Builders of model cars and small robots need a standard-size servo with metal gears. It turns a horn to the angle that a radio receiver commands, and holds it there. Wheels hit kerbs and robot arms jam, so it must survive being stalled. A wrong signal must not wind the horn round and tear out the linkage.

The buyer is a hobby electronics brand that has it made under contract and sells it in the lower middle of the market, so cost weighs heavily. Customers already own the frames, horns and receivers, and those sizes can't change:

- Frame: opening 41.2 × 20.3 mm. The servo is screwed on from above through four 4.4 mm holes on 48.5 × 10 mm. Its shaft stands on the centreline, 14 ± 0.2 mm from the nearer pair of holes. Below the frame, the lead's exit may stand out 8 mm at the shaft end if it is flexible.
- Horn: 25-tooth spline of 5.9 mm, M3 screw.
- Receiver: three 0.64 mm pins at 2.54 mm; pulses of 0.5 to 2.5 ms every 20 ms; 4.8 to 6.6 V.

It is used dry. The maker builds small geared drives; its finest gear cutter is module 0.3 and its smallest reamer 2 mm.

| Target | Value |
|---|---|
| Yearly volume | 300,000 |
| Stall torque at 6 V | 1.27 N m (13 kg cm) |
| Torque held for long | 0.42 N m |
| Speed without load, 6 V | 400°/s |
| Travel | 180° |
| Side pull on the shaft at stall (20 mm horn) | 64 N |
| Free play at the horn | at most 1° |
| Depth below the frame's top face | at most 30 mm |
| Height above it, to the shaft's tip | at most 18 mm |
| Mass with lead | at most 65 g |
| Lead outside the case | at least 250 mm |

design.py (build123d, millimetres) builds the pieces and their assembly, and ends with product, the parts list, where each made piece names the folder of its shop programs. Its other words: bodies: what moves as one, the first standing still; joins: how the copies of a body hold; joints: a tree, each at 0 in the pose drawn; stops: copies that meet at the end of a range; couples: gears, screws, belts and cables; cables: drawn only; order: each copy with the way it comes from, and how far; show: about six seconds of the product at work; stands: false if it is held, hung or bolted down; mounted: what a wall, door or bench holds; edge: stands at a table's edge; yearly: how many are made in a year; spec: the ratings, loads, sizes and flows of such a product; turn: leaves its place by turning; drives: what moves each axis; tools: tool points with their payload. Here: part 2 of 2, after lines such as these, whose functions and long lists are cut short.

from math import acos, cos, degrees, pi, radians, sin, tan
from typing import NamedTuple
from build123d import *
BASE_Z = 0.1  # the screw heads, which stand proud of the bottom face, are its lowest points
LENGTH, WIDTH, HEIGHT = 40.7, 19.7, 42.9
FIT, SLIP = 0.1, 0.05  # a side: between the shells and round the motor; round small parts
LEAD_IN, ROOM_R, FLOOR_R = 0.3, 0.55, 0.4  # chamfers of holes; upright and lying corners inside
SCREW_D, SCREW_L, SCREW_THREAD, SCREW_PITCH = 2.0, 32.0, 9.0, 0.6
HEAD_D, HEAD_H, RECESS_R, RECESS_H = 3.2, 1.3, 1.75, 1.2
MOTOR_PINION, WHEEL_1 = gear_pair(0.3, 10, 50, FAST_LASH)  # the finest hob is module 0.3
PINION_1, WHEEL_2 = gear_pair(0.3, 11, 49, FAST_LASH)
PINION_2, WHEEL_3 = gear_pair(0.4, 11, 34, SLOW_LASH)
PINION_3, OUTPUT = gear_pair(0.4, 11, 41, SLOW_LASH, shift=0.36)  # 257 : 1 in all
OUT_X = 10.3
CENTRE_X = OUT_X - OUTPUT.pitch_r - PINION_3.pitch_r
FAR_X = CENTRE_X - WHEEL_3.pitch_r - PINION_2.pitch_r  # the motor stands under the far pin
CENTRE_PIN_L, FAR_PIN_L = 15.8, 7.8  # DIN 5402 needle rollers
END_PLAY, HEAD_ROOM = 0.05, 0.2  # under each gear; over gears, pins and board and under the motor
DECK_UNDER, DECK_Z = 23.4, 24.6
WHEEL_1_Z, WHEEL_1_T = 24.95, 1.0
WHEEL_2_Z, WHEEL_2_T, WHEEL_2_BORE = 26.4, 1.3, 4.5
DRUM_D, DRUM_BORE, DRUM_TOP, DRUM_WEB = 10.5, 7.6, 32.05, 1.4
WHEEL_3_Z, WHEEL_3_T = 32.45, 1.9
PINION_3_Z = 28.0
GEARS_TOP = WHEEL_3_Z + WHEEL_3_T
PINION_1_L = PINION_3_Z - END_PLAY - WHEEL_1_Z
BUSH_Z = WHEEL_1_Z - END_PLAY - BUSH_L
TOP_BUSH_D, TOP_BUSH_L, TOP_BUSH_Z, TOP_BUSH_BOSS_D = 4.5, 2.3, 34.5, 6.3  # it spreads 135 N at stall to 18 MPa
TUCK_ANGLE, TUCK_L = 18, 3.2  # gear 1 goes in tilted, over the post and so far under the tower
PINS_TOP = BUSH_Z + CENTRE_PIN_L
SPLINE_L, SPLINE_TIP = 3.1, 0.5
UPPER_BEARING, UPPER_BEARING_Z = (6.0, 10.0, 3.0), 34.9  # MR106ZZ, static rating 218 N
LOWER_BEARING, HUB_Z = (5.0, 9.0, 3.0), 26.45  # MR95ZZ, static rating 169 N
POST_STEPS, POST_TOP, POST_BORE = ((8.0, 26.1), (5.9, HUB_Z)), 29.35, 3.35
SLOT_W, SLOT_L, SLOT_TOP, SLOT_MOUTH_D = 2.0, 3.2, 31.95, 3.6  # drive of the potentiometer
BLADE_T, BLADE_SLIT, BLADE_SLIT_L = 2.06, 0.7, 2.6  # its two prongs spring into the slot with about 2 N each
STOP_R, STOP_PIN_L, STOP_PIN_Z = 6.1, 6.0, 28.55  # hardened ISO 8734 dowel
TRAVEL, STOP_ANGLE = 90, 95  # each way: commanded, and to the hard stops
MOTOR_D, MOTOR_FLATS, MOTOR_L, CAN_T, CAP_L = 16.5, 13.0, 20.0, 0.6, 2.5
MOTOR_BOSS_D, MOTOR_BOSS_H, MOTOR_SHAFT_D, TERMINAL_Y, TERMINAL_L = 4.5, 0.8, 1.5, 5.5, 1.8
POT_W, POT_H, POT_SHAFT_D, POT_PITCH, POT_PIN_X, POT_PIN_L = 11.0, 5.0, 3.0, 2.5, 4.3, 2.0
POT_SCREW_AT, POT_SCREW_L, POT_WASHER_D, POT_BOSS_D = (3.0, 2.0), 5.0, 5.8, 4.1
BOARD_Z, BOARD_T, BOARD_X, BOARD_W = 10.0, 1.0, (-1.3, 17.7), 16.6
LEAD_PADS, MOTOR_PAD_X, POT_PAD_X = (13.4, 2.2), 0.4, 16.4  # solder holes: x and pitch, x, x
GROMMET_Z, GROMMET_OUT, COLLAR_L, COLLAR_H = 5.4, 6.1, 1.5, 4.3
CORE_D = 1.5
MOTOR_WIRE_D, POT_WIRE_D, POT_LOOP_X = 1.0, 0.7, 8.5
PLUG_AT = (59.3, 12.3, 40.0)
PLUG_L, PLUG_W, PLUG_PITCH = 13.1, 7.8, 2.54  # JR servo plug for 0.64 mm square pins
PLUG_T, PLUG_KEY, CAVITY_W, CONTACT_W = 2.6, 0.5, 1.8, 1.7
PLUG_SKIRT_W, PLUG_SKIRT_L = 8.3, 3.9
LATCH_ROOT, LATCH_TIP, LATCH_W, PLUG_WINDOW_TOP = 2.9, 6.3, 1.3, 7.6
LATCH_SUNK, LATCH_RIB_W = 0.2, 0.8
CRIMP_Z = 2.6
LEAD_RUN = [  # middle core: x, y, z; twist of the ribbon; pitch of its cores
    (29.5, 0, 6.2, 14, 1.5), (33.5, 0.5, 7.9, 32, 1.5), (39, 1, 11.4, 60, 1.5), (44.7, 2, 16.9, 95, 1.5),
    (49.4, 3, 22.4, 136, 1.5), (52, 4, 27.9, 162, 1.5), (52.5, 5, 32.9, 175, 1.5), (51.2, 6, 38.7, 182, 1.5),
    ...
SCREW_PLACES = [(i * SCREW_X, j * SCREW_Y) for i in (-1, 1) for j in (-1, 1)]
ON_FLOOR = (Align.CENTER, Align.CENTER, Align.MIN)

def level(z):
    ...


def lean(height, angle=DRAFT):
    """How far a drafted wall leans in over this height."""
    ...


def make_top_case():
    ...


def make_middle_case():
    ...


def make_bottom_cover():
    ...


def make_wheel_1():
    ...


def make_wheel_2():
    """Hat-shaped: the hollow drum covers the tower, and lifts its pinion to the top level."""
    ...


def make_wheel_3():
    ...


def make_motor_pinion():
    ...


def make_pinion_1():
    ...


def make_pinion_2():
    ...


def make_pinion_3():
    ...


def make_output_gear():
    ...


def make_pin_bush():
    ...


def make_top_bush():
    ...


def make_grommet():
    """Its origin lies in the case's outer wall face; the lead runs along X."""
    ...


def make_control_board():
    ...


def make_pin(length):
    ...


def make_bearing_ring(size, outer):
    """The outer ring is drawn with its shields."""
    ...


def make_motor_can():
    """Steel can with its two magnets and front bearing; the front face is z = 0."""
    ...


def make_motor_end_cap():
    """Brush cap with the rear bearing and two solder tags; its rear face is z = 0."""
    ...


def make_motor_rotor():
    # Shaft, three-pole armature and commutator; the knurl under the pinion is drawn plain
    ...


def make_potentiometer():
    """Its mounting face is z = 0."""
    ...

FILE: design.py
def make_potentiometer_shaft():
    """Wiper disc, shaft and split blade."""
    blade_z, tip_z = POST_TOP - DECK_UNDER, SLOT_TOP - LEAD_IN - DECK_UNDER
    with BuildPart() as shaft:
        with Locations((0, 0, -POT_H / 2)):
            Cylinder(POT_W / 2 - 1.2, POT_H / 2 - 2 * END_PLAY)
            Cylinder(POT_SHAFT_D / 2, POT_H / 2 + blade_z, align=ON_FLOOR)
        with BuildSketch(level(blade_z)):
            Circle(POT_SHAFT_D / 2)
            Rectangle(POT_SHAFT_D + 1, BLADE_T, mode=Mode.INTERSECT)
        extrude(amount=tip_z - blade_z)
        chamfer(shaft.edges().group_by(Axis.Z)[-1], LEAD_IN)
        with BuildSketch(level(tip_z)):
            Rectangle(POT_SHAFT_D + 1, BLADE_SLIT)
        extrude(amount=-BLADE_SLIT_L, mode=Mode.SUBTRACT)
    return shaft.part


def make_screw(length, washer_d=0.0):
    """Cross-recessed pan head screw for plastics; its bearing face is z = 0."""
    with BuildPart() as screw:
        Cylinder(HEAD_D / 2, HEAD_H, align=ON_FLOOR)
        fillet(screw.edges().group_by(Axis.Z)[-1], 0.7)
        fillet(screw.edges().group_by(Axis.Z)[0], 0.2)
        if washer_d:
            Cylinder(washer_d / 2, 0.5, align=ON_FLOOR)
        with BuildSketch():
            Circle(SCREW_D / 2)
        extrude(amount=-length)
        chamfer(screw.edges().group_by(Axis.Z)[0], 0.4)
        with BuildPart(mode=Mode.SUBTRACT):
            with BuildSketch(level(HEAD_H)):
                Rectangle(2, 0.45)
                Rectangle(0.45, 2)
            extrude(amount=-1)
            with Locations((0, 0, HEAD_H - 1)):
                Cone(0.35, 0.95, 1, align=ON_FLOOR, mode=Mode.INTERSECT)
    return screw.part


def make_plug_housing():
    """The wires enter at z = 0; three ribbed latch tongues lie in a sunk band of the face toward -Y."""
    ways = [(k * PLUG_PITCH, 0) for k in (-1, 0, 1)]
    face = Plane.XZ.offset(PLUG_T / 2)
    skin = (PLUG_T - CAVITY_W) / 2
    with BuildPart() as plug:
        Box(PLUG_W, PLUG_T, PLUG_L, align=ON_FLOOR)
        chamfer(plug.edges().filter_by(Axis.Z).group_by(Axis.Y)[-1], PLUG_KEY)  # the key
        Box(PLUG_SKIRT_W, PLUG_T, PLUG_SKIRT_L, align=ON_FLOOR)
        with BuildSketch():
            with Locations(ways):
                Rectangle(CAVITY_W, CAVITY_W)
        extrude(amount=PLUG_L - 0.8, mode=Mode.SUBTRACT)
        with BuildSketch(level(PLUG_L)):
            with Locations(ways):
                Rectangle(1.5, 1.5)
        extrude(amount=-0.8, taper=25, mode=Mode.SUBTRACT)
        with BuildSketch(face):
            with Locations([(x, LATCH_ROOT) for x, _ in ways]):
                Rectangle(CAVITY_W, PLUG_WINDOW_TOP - LATCH_ROOT, align=(Align.CENTER, Align.MIN))
                Rectangle(LATCH_W, LATCH_TIP - LATCH_ROOT, align=(Align.CENTER, Align.MIN), mode=Mode.SUBTRACT)
        extrude(amount=-skin, mode=Mode.SUBTRACT)
        with BuildSketch(face):
            with Locations([(x, LATCH_TIP) for x, _ in ways]):
                Rectangle(LATCH_W, 0.6, align=(Align.CENTER, Align.MAX))
        extrude(amount=-skin - LEAD_IN)  # barbs
        with BuildSketch(face):
            with Locations((0, LATCH_ROOT)):
                Rectangle(PLUG_W, PLUG_WINDOW_TOP - LATCH_ROOT, align=(Align.CENTER, Align.MIN))
            with Locations([(x, LATCH_ROOT) for x, _ in ways]):
                Rectangle(LATCH_RIB_W, LATCH_TIP - LATCH_ROOT - LEAD_IN, align=(Align.CENTER, Align.MIN), mode=Mode.SUBTRACT)
        extrude(amount=-LATCH_SUNK, mode=Mode.SUBTRACT)
    return plug.part


def make_socket_contact():
    """Crimp barrel and box socket, placed as it lies in the housing."""
    with BuildPart() as contact:
        with BuildSketch(level(LATCH_TIP + SLIP)):
            RectangleRounded(CONTACT_W, CONTACT_W, 0.4)
            Rectangle(0.64, 0.64, mode=Mode.SUBTRACT)
            with Locations((0, -CONTACT_W / 2)):
                Rectangle(0.3, 0.3, rotation=45, mode=Mode.SUBTRACT)  # its seam
        extrude(amount=PLUG_L - 0.8 - LATCH_TIP - 2 * SLIP)
        with BuildSketch(Plane.XZ.offset(CONTACT_W / 2)):  # the seam opens in a vee
            with Locations((0, LATCH_TIP + SLIP)):
                Rectangle(0.5, 0.5, rotation=45)
        extrude(amount=-0.25, mode=Mode.SUBTRACT)
        with BuildSketch(level(CRIMP_Z)):
            Circle(0.55)
        extrude(amount=LATCH_TIP + SLIP - CRIMP_Z)
    return contact.part


# ================================================================ places and wiring
def at(x, y, z, turn=0.0, flipped=False):
    """A place in the case, z from its bottom face."""
    return Location((x, y, BASE_Z + z), (180 if flipped else 0, 0, turn))


def point(x, y, z):
    return [x, y, BASE_Z + z]


def lead_core(side):
    """One core of the lead, from its hole in the board to its contact; side is 1 for signal, 0 for plus, -1 for ground."""
    wall_x, y = LENGTH / 2, -side * CORE_D
    way = [["case", point(LEAD_PADS[0], -side * LEAD_PADS[1], BOARD_Z), [0, 0, -1]],
           ["case", point(LEAD_PADS[0] + BOARD_Z - GROMMET_Z, y, GROMMET_Z), [1, 0, 0]],
           ["case", point(wall_x + GROMMET_OUT, y, GROMMET_Z), [1, 0, 0]]]
    middle = [Vector(point(wall_x + GROMMET_OUT, 0, GROMMET_Z)), *(Vector(row[:3]) for row in LEAD_RUN), Vector(PLUG_AT)]
    core = [Vector(way[-1][1])]
    for before, here, after, (*_, twist, pitch) in zip(middle, middle[1:], middle[2:], LEAD_RUN):
        along = (after - before).normalized()
        inward = Vector(-along.Z, 0, along.X).normalized()
        core.append(here + (along.cross(inward) * cos(radians(twist)) + inward * sin(radians(twist))) * side * pitch)
    core.append(Vector(PLUG_AT) - Vector(side * PLUG_PITCH, 0, 0))
    for before, here, after in zip(core, core[1:], core[2:]):
        way.append(["case", list(here), list((here - before).normalized() + (after - here).normalized())])
    return way + [["case", list(core[-1]), [0, 0, 1]], ["case", list(core[-1] + Vector(0, 0, CRIMP_Z)), [0, 0, 1]]]


def motor_wire(y):
    tag_z, bend_r = DECK_UNDER - MOTOR_L - TERMINAL_L + MOTOR_WIRE_D / 2, 3.5 * MOTOR_WIRE_D
    return [["case", point(MOTOR_PAD_X, y, BOARD_Z), [0, 0, -1]], ["case", point(MOTOR_PAD_X, y, tag_z + bend_r), [0, 0, -1]],
            ["case", point(MOTOR_PAD_X - bend_r, y, tag_z), [-1, 0, 0]], ["case", point(FAR_X, y, tag_z), [-1, 0, 0]]]


def pot_wire(y):
    """It lies in a loop, so that the board comes out of the case with its wires on."""
    bend_r, pad_z = 3.2 * POT_WIRE_D, BOARD_Z + BOARD_T
    high = DECK_UNDER - POT_H - POT_WIRE_D * 0.7
    low = high - 2 * bend_r
    return [["case", point(POT_PAD_X, y, pad_z), [0, 0, 1]], ["case", point(POT_PAD_X + pad_z - low, y, low), [-1, 0, 0]],
            ["case", point(POT_LOOP_X, y, low), [-1, 0, 0]], ["case", point(POT_LOOP_X - bend_r, y, low + bend_r), [0, 0, 1]],
            ["case", point(POT_LOOP_X, y, high), [1, 0, 0]], ["case", point(OUT_X + POT_PIN_X, y, high), [1, 0, 0]]]


if __name__ == "__main__":
    case_screw, contact = make_screw(SCREW_L), make_socket_contact()
    assembly = Compound(children=[
        at(0, 0, 0) * make_middle_case(),  # Middle case-1
        at(0, 0, 0) * make_top_case(),  # Top case-1
        at(0, 0, 0) * make_bottom_cover(),  # Bottom cover-1
        *[at(x, y, RECESS_H, flipped=True) * case_screw for x, y in SCREW_PLACES],  # Case screw
        at(OUT_X, 0, HUB_Z) * make_output_gear(),  # Output gear-1
        at(OUT_X + STOP_R, 0, STOP_PIN_Z) * make_pin(STOP_PIN_L),  # Stop pin-1
        at(OUT_X, 0, UPPER_BEARING_Z) * make_bearing_ring(UPPER_BEARING, outer=False),  # Upper bearing inner ring-1
        at(OUT_X, 0, UPPER_BEARING_Z) * make_bearing_ring(UPPER_BEARING, outer=True),  # Upper bearing outer ring-1
        at(OUT_X, 0, HUB_Z) * make_bearing_ring(LOWER_BEARING, outer=False),  # Lower bearing inner ring-1
        at(OUT_X, 0, HUB_Z) * make_bearing_ring(LOWER_BEARING, outer=True),  # Lower bearing outer ring-1
        at(CENTRE_X, 0, BUSH_Z) * make_pin_bush(),  # Pin bush-1
        at(CENTRE_X, 0, TOP_BUSH_Z) * make_top_bush(),  # Top bush-1
        at(CENTRE_X, 0, BUSH_Z) * make_pin(CENTRE_PIN_L),  # Centre pin-1
        at(FAR_X, 0, PINS_TOP - FAR_PIN_L) * make_pin(FAR_PIN_L),  # Far pin-1
        at(CENTRE_X, 0, WHEEL_1_Z, 180 / WHEEL_1.teeth) * make_wheel_1(),  # First wheel-1
        at(CENTRE_X, 0, WHEEL_1_Z + PINION_1_L, flipped=True) * make_pinion_1(),  # First pinion-1
        at(FAR_X, 0, WHEEL_2_Z) * make_wheel_2(),  # Second wheel-1
        at(FAR_X, 0, GEARS_TOP, flipped=True) * make_pinion_2(),  # Second pinion-1
        at(CENTRE_X, 0, GEARS_TOP, 180 / WHEEL_3.teeth, flipped=True) * make_wheel_3(),  # Third wheel-1
        at(CENTRE_X, 0, PINION_3_Z) * make_pinion_3(),  # Third pinion-1
        at(FAR_X, 0, DECK_Z) * make_motor_pinion(),  # Motor pinion-1
        at(FAR_X, 0, DECK_UNDER) * make_motor_can(),  # Motor can-1
        at(FAR_X, 0, DECK_UNDER - MOTOR_L) * make_motor_end_cap(),  # Motor end cap-1
        at(FAR_X, 0, DECK_UNDER) * make_motor_rotor(),  # Motor rotor-1
        at(OUT_X, 0, DECK_UNDER) * make_potentiometer(),  # Potentiometer-1
        at(OUT_X, 0, DECK_UNDER) * make_potentiometer_shaft(),  # Potentiometer shaft-1
        at(*POT_SCREW_AT, DECK_UNDER - POT_H, flipped=True) * make_screw(POT_SCREW_L, POT_WASHER_D),  # Potentiometer screw-1
        at(0, 0, BOARD_Z) * make_control_board(),  # Control board-1
        at(LENGTH / 2, 0, GROMMET_Z) * make_grommet(),  # Grommet-1
        Location(PLUG_AT) * make_plug_housing(),  # Plug housing-1
        *[Location(PLUG_AT) * Pos(k * PLUG_PITCH, 0) * contact for k in (-1, 0, 1)],  # Socket contact
    ])

BLACK = "#38393b plastic"
MOTOR = "brushed DC motor 6 V 3.1 A stall, 19100 rpm, 8.3 mN m, 16.5 x 13 x 20, knurled 1.5 mm shaft, wound to order"
POT = "rotary potentiometer 5 kOhm linear, 220 degrees, 11 mm, 3 mm shaft with split blade"
PLUG = "JR servo plug, 3-way 2.54 mm, 3 A, with gilt crimp sockets"
UPPER, LOWER = "ball bearing MR106ZZ 6x10x3", "ball bearing MR95ZZ 5x9x3, clearance MC5"  # room for the press on its outer ring
STEEL, BRASS, BRONZE = "alloy steel 42CrMo4", "brass C360", "phosphor bronze"  # the steel as sold, 30 HRC; the bronze hard drawn
NYLON, HARD = "PA6-GF30", "bearing steel 100Cr6"
UP, DOWN = [0, 0, 1], [0, 0, -1]


def tapping_thread(length, threaded):
    return [{"male": True, "d": SCREW_D, "pitch": -SCREW_PITCH, "from": [0, 0, threaded - length], "to": [0, 0, -length]}]


def hinge(name, x, z, **more):
    return {"name": name, "type": "hinge", "on": "case", "moves": name, "at": point(x, 0, z), "axis": UP, **more}


def mesh(follows, drive, pinion, wheel, *between):
    return {"follows": follows, "drive": drive, "ratio": -wheel.teeth / pinion.teeth, "between": list(between)}


def put(*copies, way=UP, travel=20):
    return {"put": list(copies), "from": way, "travel": travel}


product = {
    "name": "Standard metal-gear hobby servo, 13 kg cm",
    "yearly": 300000,
    "pieces": {
        "Top case": {"folder": "top_case", "material": NYLON, "finish": BLACK},
        "Middle case": {"folder": "middle_case", "material": NYLON, "finish": BLACK},
        "Bottom cover": {"folder": "bottom_cover", "material": NYLON, "finish": BLACK},
        "Grommet": {"folder": "grommet", "material": "TPE", "finish": "#2f3032 plastic"},
        "Output gear": {"folder": "output_gear", "material": BRONZE, "finish": "nickel"},
        "First wheel": {"folder": "first_wheel", "material": BRASS, "finish": "brass"},
        "Second wheel": {"folder": "second_wheel", "material": BRASS, "finish": "brass"},
        "Third wheel": {"folder": "third_wheel", "material": BRONZE, "finish": "bronze"},
        "Motor pinion": {"folder": "motor_pinion", "material": BRASS, "finish": "brass"},
        "First pinion": {"folder": "first_pinion", "material": STEEL, "finish": "steel"},
        "Second pinion": {"folder": "second_pinion", "material": STEEL, "finish": "steel"},
        "Third pinion": {"folder": "third_pinion", "material": STEEL, "finish": "steel"},
        "Pin bush": {"folder": "pin_bush", "material": BRASS, "finish": "brass"},
        "Top bush": {"folder": "top_bush", "material": BRASS, "finish": "brass"},
        "Control board": {"folder": "control_board", "material": "FR4", "finish": "green"},
        "Centre pin": {"bought": "needle roller DIN 5402 2x15.8, hardened and ground", "material": HARD, "finish": "steel", "grams": 0.39},
        "Far pin": {"bought": "needle roller DIN 5402 2x7.8, hardened and ground", "material": HARD, "finish": "steel", "grams": 0.19},
        "Stop pin": {"bought": "dowel pin ISO 8734 2x6, hardened and ground", "material": HARD, "finish": "steel", "grams": 0.15},
        "Upper bearing inner ring": {"bought": UPPER, "material": HARD, "finish": "steel", "grams": 0.2},
        "Upper bearing outer ring": {"bought": UPPER, "material": HARD, "finish": "steel", "grams": 0.5},
        "Lower bearing inner ring": {"bought": LOWER, "material": HARD, "finish": "steel", "grams": 0.2},
        "Lower bearing outer ring": {"bought": LOWER, "material": HARD, "finish": "steel", "grams": 0.4},
        "Motor can": {"bought": MOTOR, "material": "steel", "finish": "zinc steel", "grams": 9.5},
        "Motor end cap": {"bought": MOTOR, "material": "PA6", "finish": "black plastic", "grams": 1},
        "Motor rotor": {"bought": MOTOR, "material": "steel", "finish": "copper", "grams": 5},
        "Potentiometer": {"bought": POT, "material": "PBT-GF30", "finish": "black plastic", "grams": 1.2},
        "Potentiometer shaft": {"bought": POT, "material": "acetal (POM)", "finish": "white plastic", "grams": 0.3},
        "Case screw": {"bought": "pan head cross-recess screw for plastics PB 2x32", "material": "steel", "finish": "zinc steel",
                       "grams": 0.8, "threads": tapping_thread(SCREW_L, SCREW_THREAD)},
        "Potentiometer screw": {"bought": "washer head cross-recess screw for plastics PWB 2x5", "material": "steel", "finish": "zinc steel",
                                "grams": 0.2, "threads": tapping_thread(POT_SCREW_L, POT_SCREW_L)},
        "Plug housing": {"bought": PLUG, "material": "PA6", "finish": BLACK, "grams": 0.2},
        "Socket contact": {"bought": PLUG, "material": "phosphor bronze", "finish": "gold", "grams": 0.08},
    },
    "bodies": {
        "case": ["Middle case-1"],
        "output": ["Output gear-1", "Stop pin-1", "Upper bearing inner ring-1", "Lower bearing outer ring-1", "Potentiometer shaft-1"],
        "third gear": ["Third wheel-1", "Third pinion-1"],
        "second gear": ["Second wheel-1", "Second pinion-1"],
        "first gear": ["First wheel-1", "First pinion-1"],
        "rotor": ["Motor rotor-1", "Motor pinion-1"],
    },
    "joins": [
        ["First pinion-1", "First wheel-1", "press"], ["Second pinion-1", "Second wheel-1", "press"],
        ["Third pinion-1", "Third wheel-1", "press"], ["Motor pinion-1", "Motor rotor-1", "press"],
        ["Stop pin-1", "Output gear-1", "press"], ["Potentiometer shaft-1", "Output gear-1", "press"],
        ["Lower bearing outer ring-1", "Output gear-1", "press"], ["Upper bearing outer ring-1", "Top case-1", "press"],  # on crush ribs
        ["Pin bush-1", "Middle case-1", "press"], ["Top bush-1", "Top case-1", "press"], ["Far pin-1", "Middle case-1", "press"],
        ["Motor can-1", "Middle case-1", "glue"],
    ],
    "joints": [
        hinge("output", OUT_X, UPPER_BEARING_Z, range=[-STOP_ANGLE, STOP_ANGLE]),
        hinge("third gear", CENTRE_X, WHEEL_3_Z), hinge("second gear", FAR_X, DRUM_TOP),
        hinge("first gear", CENTRE_X, WHEEL_1_Z), hinge("rotor", FAR_X, DECK_UNDER),
    ],
    "stops": [{"joint": "output", "at": end, "between": ["Stop pin-1", "Top case-1"]} for end in (-STOP_ANGLE, STOP_ANGLE)],
    "couples": [
        mesh("third gear", "output", PINION_3, OUTPUT, "Third pinion-1", "Output gear-1"),
        mesh("second gear", "third gear", PINION_2, WHEEL_3, "Second pinion-1", "Third wheel-1"),
        mesh("first gear", "second gear", PINION_1, WHEEL_2, "First pinion-1", "Second wheel-1"),
        mesh("rotor", "first gear", MOTOR_PINION, WHEEL_1, "Motor pinion-1", "First wheel-1"),
    ],
    "drives": [{"joint": "output", "by": ["Motor can-1", "Motor rotor-1"], "rated": 0.42, "peak": 1.27, "speed": 400, "brake": False}],
    # 6.5 kg stalls it on a horn of 20 mm; no horn is fitted, so the load stands on the spline's tip
    "tools": [{"on": "Output gear-1", "at": point(OUT_X, 0, HEIGHT), "payload_kg": 6.5}],
    # Rails: +6V (4.8 to 6.6 V, up to 2.6 A stalled) from the receiver, by the red and brown cores (22 AWG) to J1;
    #        +4V0 (10 mA) from regulator U2, for controller U1, the low switches' gates and the potentiometer.
    # Command: pulses of 0.5 to 2.5 ms by the orange core to J1.1 and U1.
    # Motor: H-bridge Q1 to Q4 (3.5 A), by two 26 AWG wires from M1. It drives, coasts or brakes; no state shorts the supply.
    # Current: shunt R6 under the low switches goes to U1's converter, so that U1 caps the current at 2.6 A and cuts a lasting stall back to a third.
    # Potentiometer: ground, wiper and +4V0 by three wires from RV1; the wiper goes to U1's converter.
    # U1's firmware, which closes the position loop, is not part of this design
    # There is no holding brake and no stop button: the servo stops when its supply is cut.
    "cables": [
        {"d": CORE_D, "finish": "#e09a28 plastic", "through": lead_core(1)},
        {"d": CORE_D, "finish": "#d8402f plastic", "through": lead_core(0)},
        {"d": CORE_D, "finish": "#70443f plastic", "through": lead_core(-1)},
        {"d": MOTOR_WIRE_D, "finish": "red plastic", "through": motor_wire(TERMINAL_Y)},
        {"d": MOTOR_WIRE_D, "finish": "black plastic", "through": motor_wire(-TERMINAL_Y)},
        {"d": POT_WIRE_D, "finish": "black plastic", "through": pot_wire(POT_PITCH)},
        {"d": POT_WIRE_D, "finish": "yellow plastic", "through": pot_wire(0)},
        {"d": POT_WIRE_D, "finish": "red plastic", "through": pot_wire(-POT_PITCH)},
    ],
    "order": [
        {"put": ["Middle case-1"]},
        put("Pin bush-1", "Far pin-1"),
        {"group": "motor", "steps": [{"put": ["Motor can-1", "Motor end cap-1", "Motor rotor-1"]}, put("Motor pinion-1")]},
        put("@motor", way=DOWN, travel=30),
        # Gear 1 is held by its pinion, tucked under the tower into mesh, and laid level; then the pin drops through it
        {"group": "first gear", "steps": [{"put": ["First wheel-1"]}, put("First pinion-1")]},
        {"put": ["@first gear"],
         "turn": {"at": point(CENTRE_X - WHEEL_1.tip_r, 0, WHEEL_1_Z + WHEEL_1_T), "axis": [0, -1, 0], "angle": TUCK_ANGLE},
         "path": [[TUCK_L, 0, lean(TUCK_L, TUCK_ANGLE)], [0, 0, 20]]},
        put("Centre pin-1"),
        put("Potentiometer-1", "Potentiometer shaft-1", way=DOWN, travel=30),
        put("Potentiometer screw-1", way=DOWN),
        {"group": "second gear", "steps": [{"put": ["Second wheel-1"]}, put("Second pinion-1")]},
        put("@second gear"),
        {"group": "output", "steps": [{"put": ["Output gear-1"]}, put("Stop pin-1"),
                                      put("Lower bearing inner ring-1", "Lower bearing outer ring-1", way=DOWN)]},
        put("@output"),
        {"group": "third gear", "steps": [{"put": ["Third wheel-1"]}, put("Third pinion-1", way=DOWN)]},
        put("@third gear"),
        {"group": "top", "steps": [{"put": ["Top case-1"]}, put("Top bush-1", way=DOWN),
                                   put("Upper bearing inner ring-1", "Upper bearing outer ring-1", way=DOWN)]},
        put("@top"),
        # The grommet is drawn onto the lead, all eight wires are soldered, and U1 is programmed through TP1, before these go in
        put("Control board-1", way=DOWN),
        put("Grommet-1", way=DOWN),
        put("Bottom cover-1", way=DOWN),
        put(*[f"Case screw-{n}" for n in (1, 2, 3, 4)], way=DOWN, travel=35),
        # The lead is bought with its plug crimped on; the plug is listed by itself
        put("Plug housing-1", *[f"Socket contact-{n}" for n in (1, 2, 3)]),
    ],
    "show": [{"move": {"output": TRAVEL}, "seconds": 1.2}, {"move": {"output": -TRAVEL}, "seconds": 2.2},
             {"move": {"output": TRAVEL / 2}, "seconds": 1.6}, {"move": {"output": 0}, "seconds": 1}],
    "stands": False,
    "mounted": ["Top case-1"],
    "edge": [0, 1, 10],
    "spec": {
        "grams": 55,  # with the lead, which weighs about 4
        "volts": 6, "watts": 16, "mates": [["Output gear-1", "M3"]],
        "loads": [{"joint": "output", "newton_metres": 1.27},
                  {"on": "Output gear-1", "newtons": 64, "way": [0, 1, 0], "at": point(OUT_X, 0, HEIGHT - SPLINE_L / 2)}],
    },
}
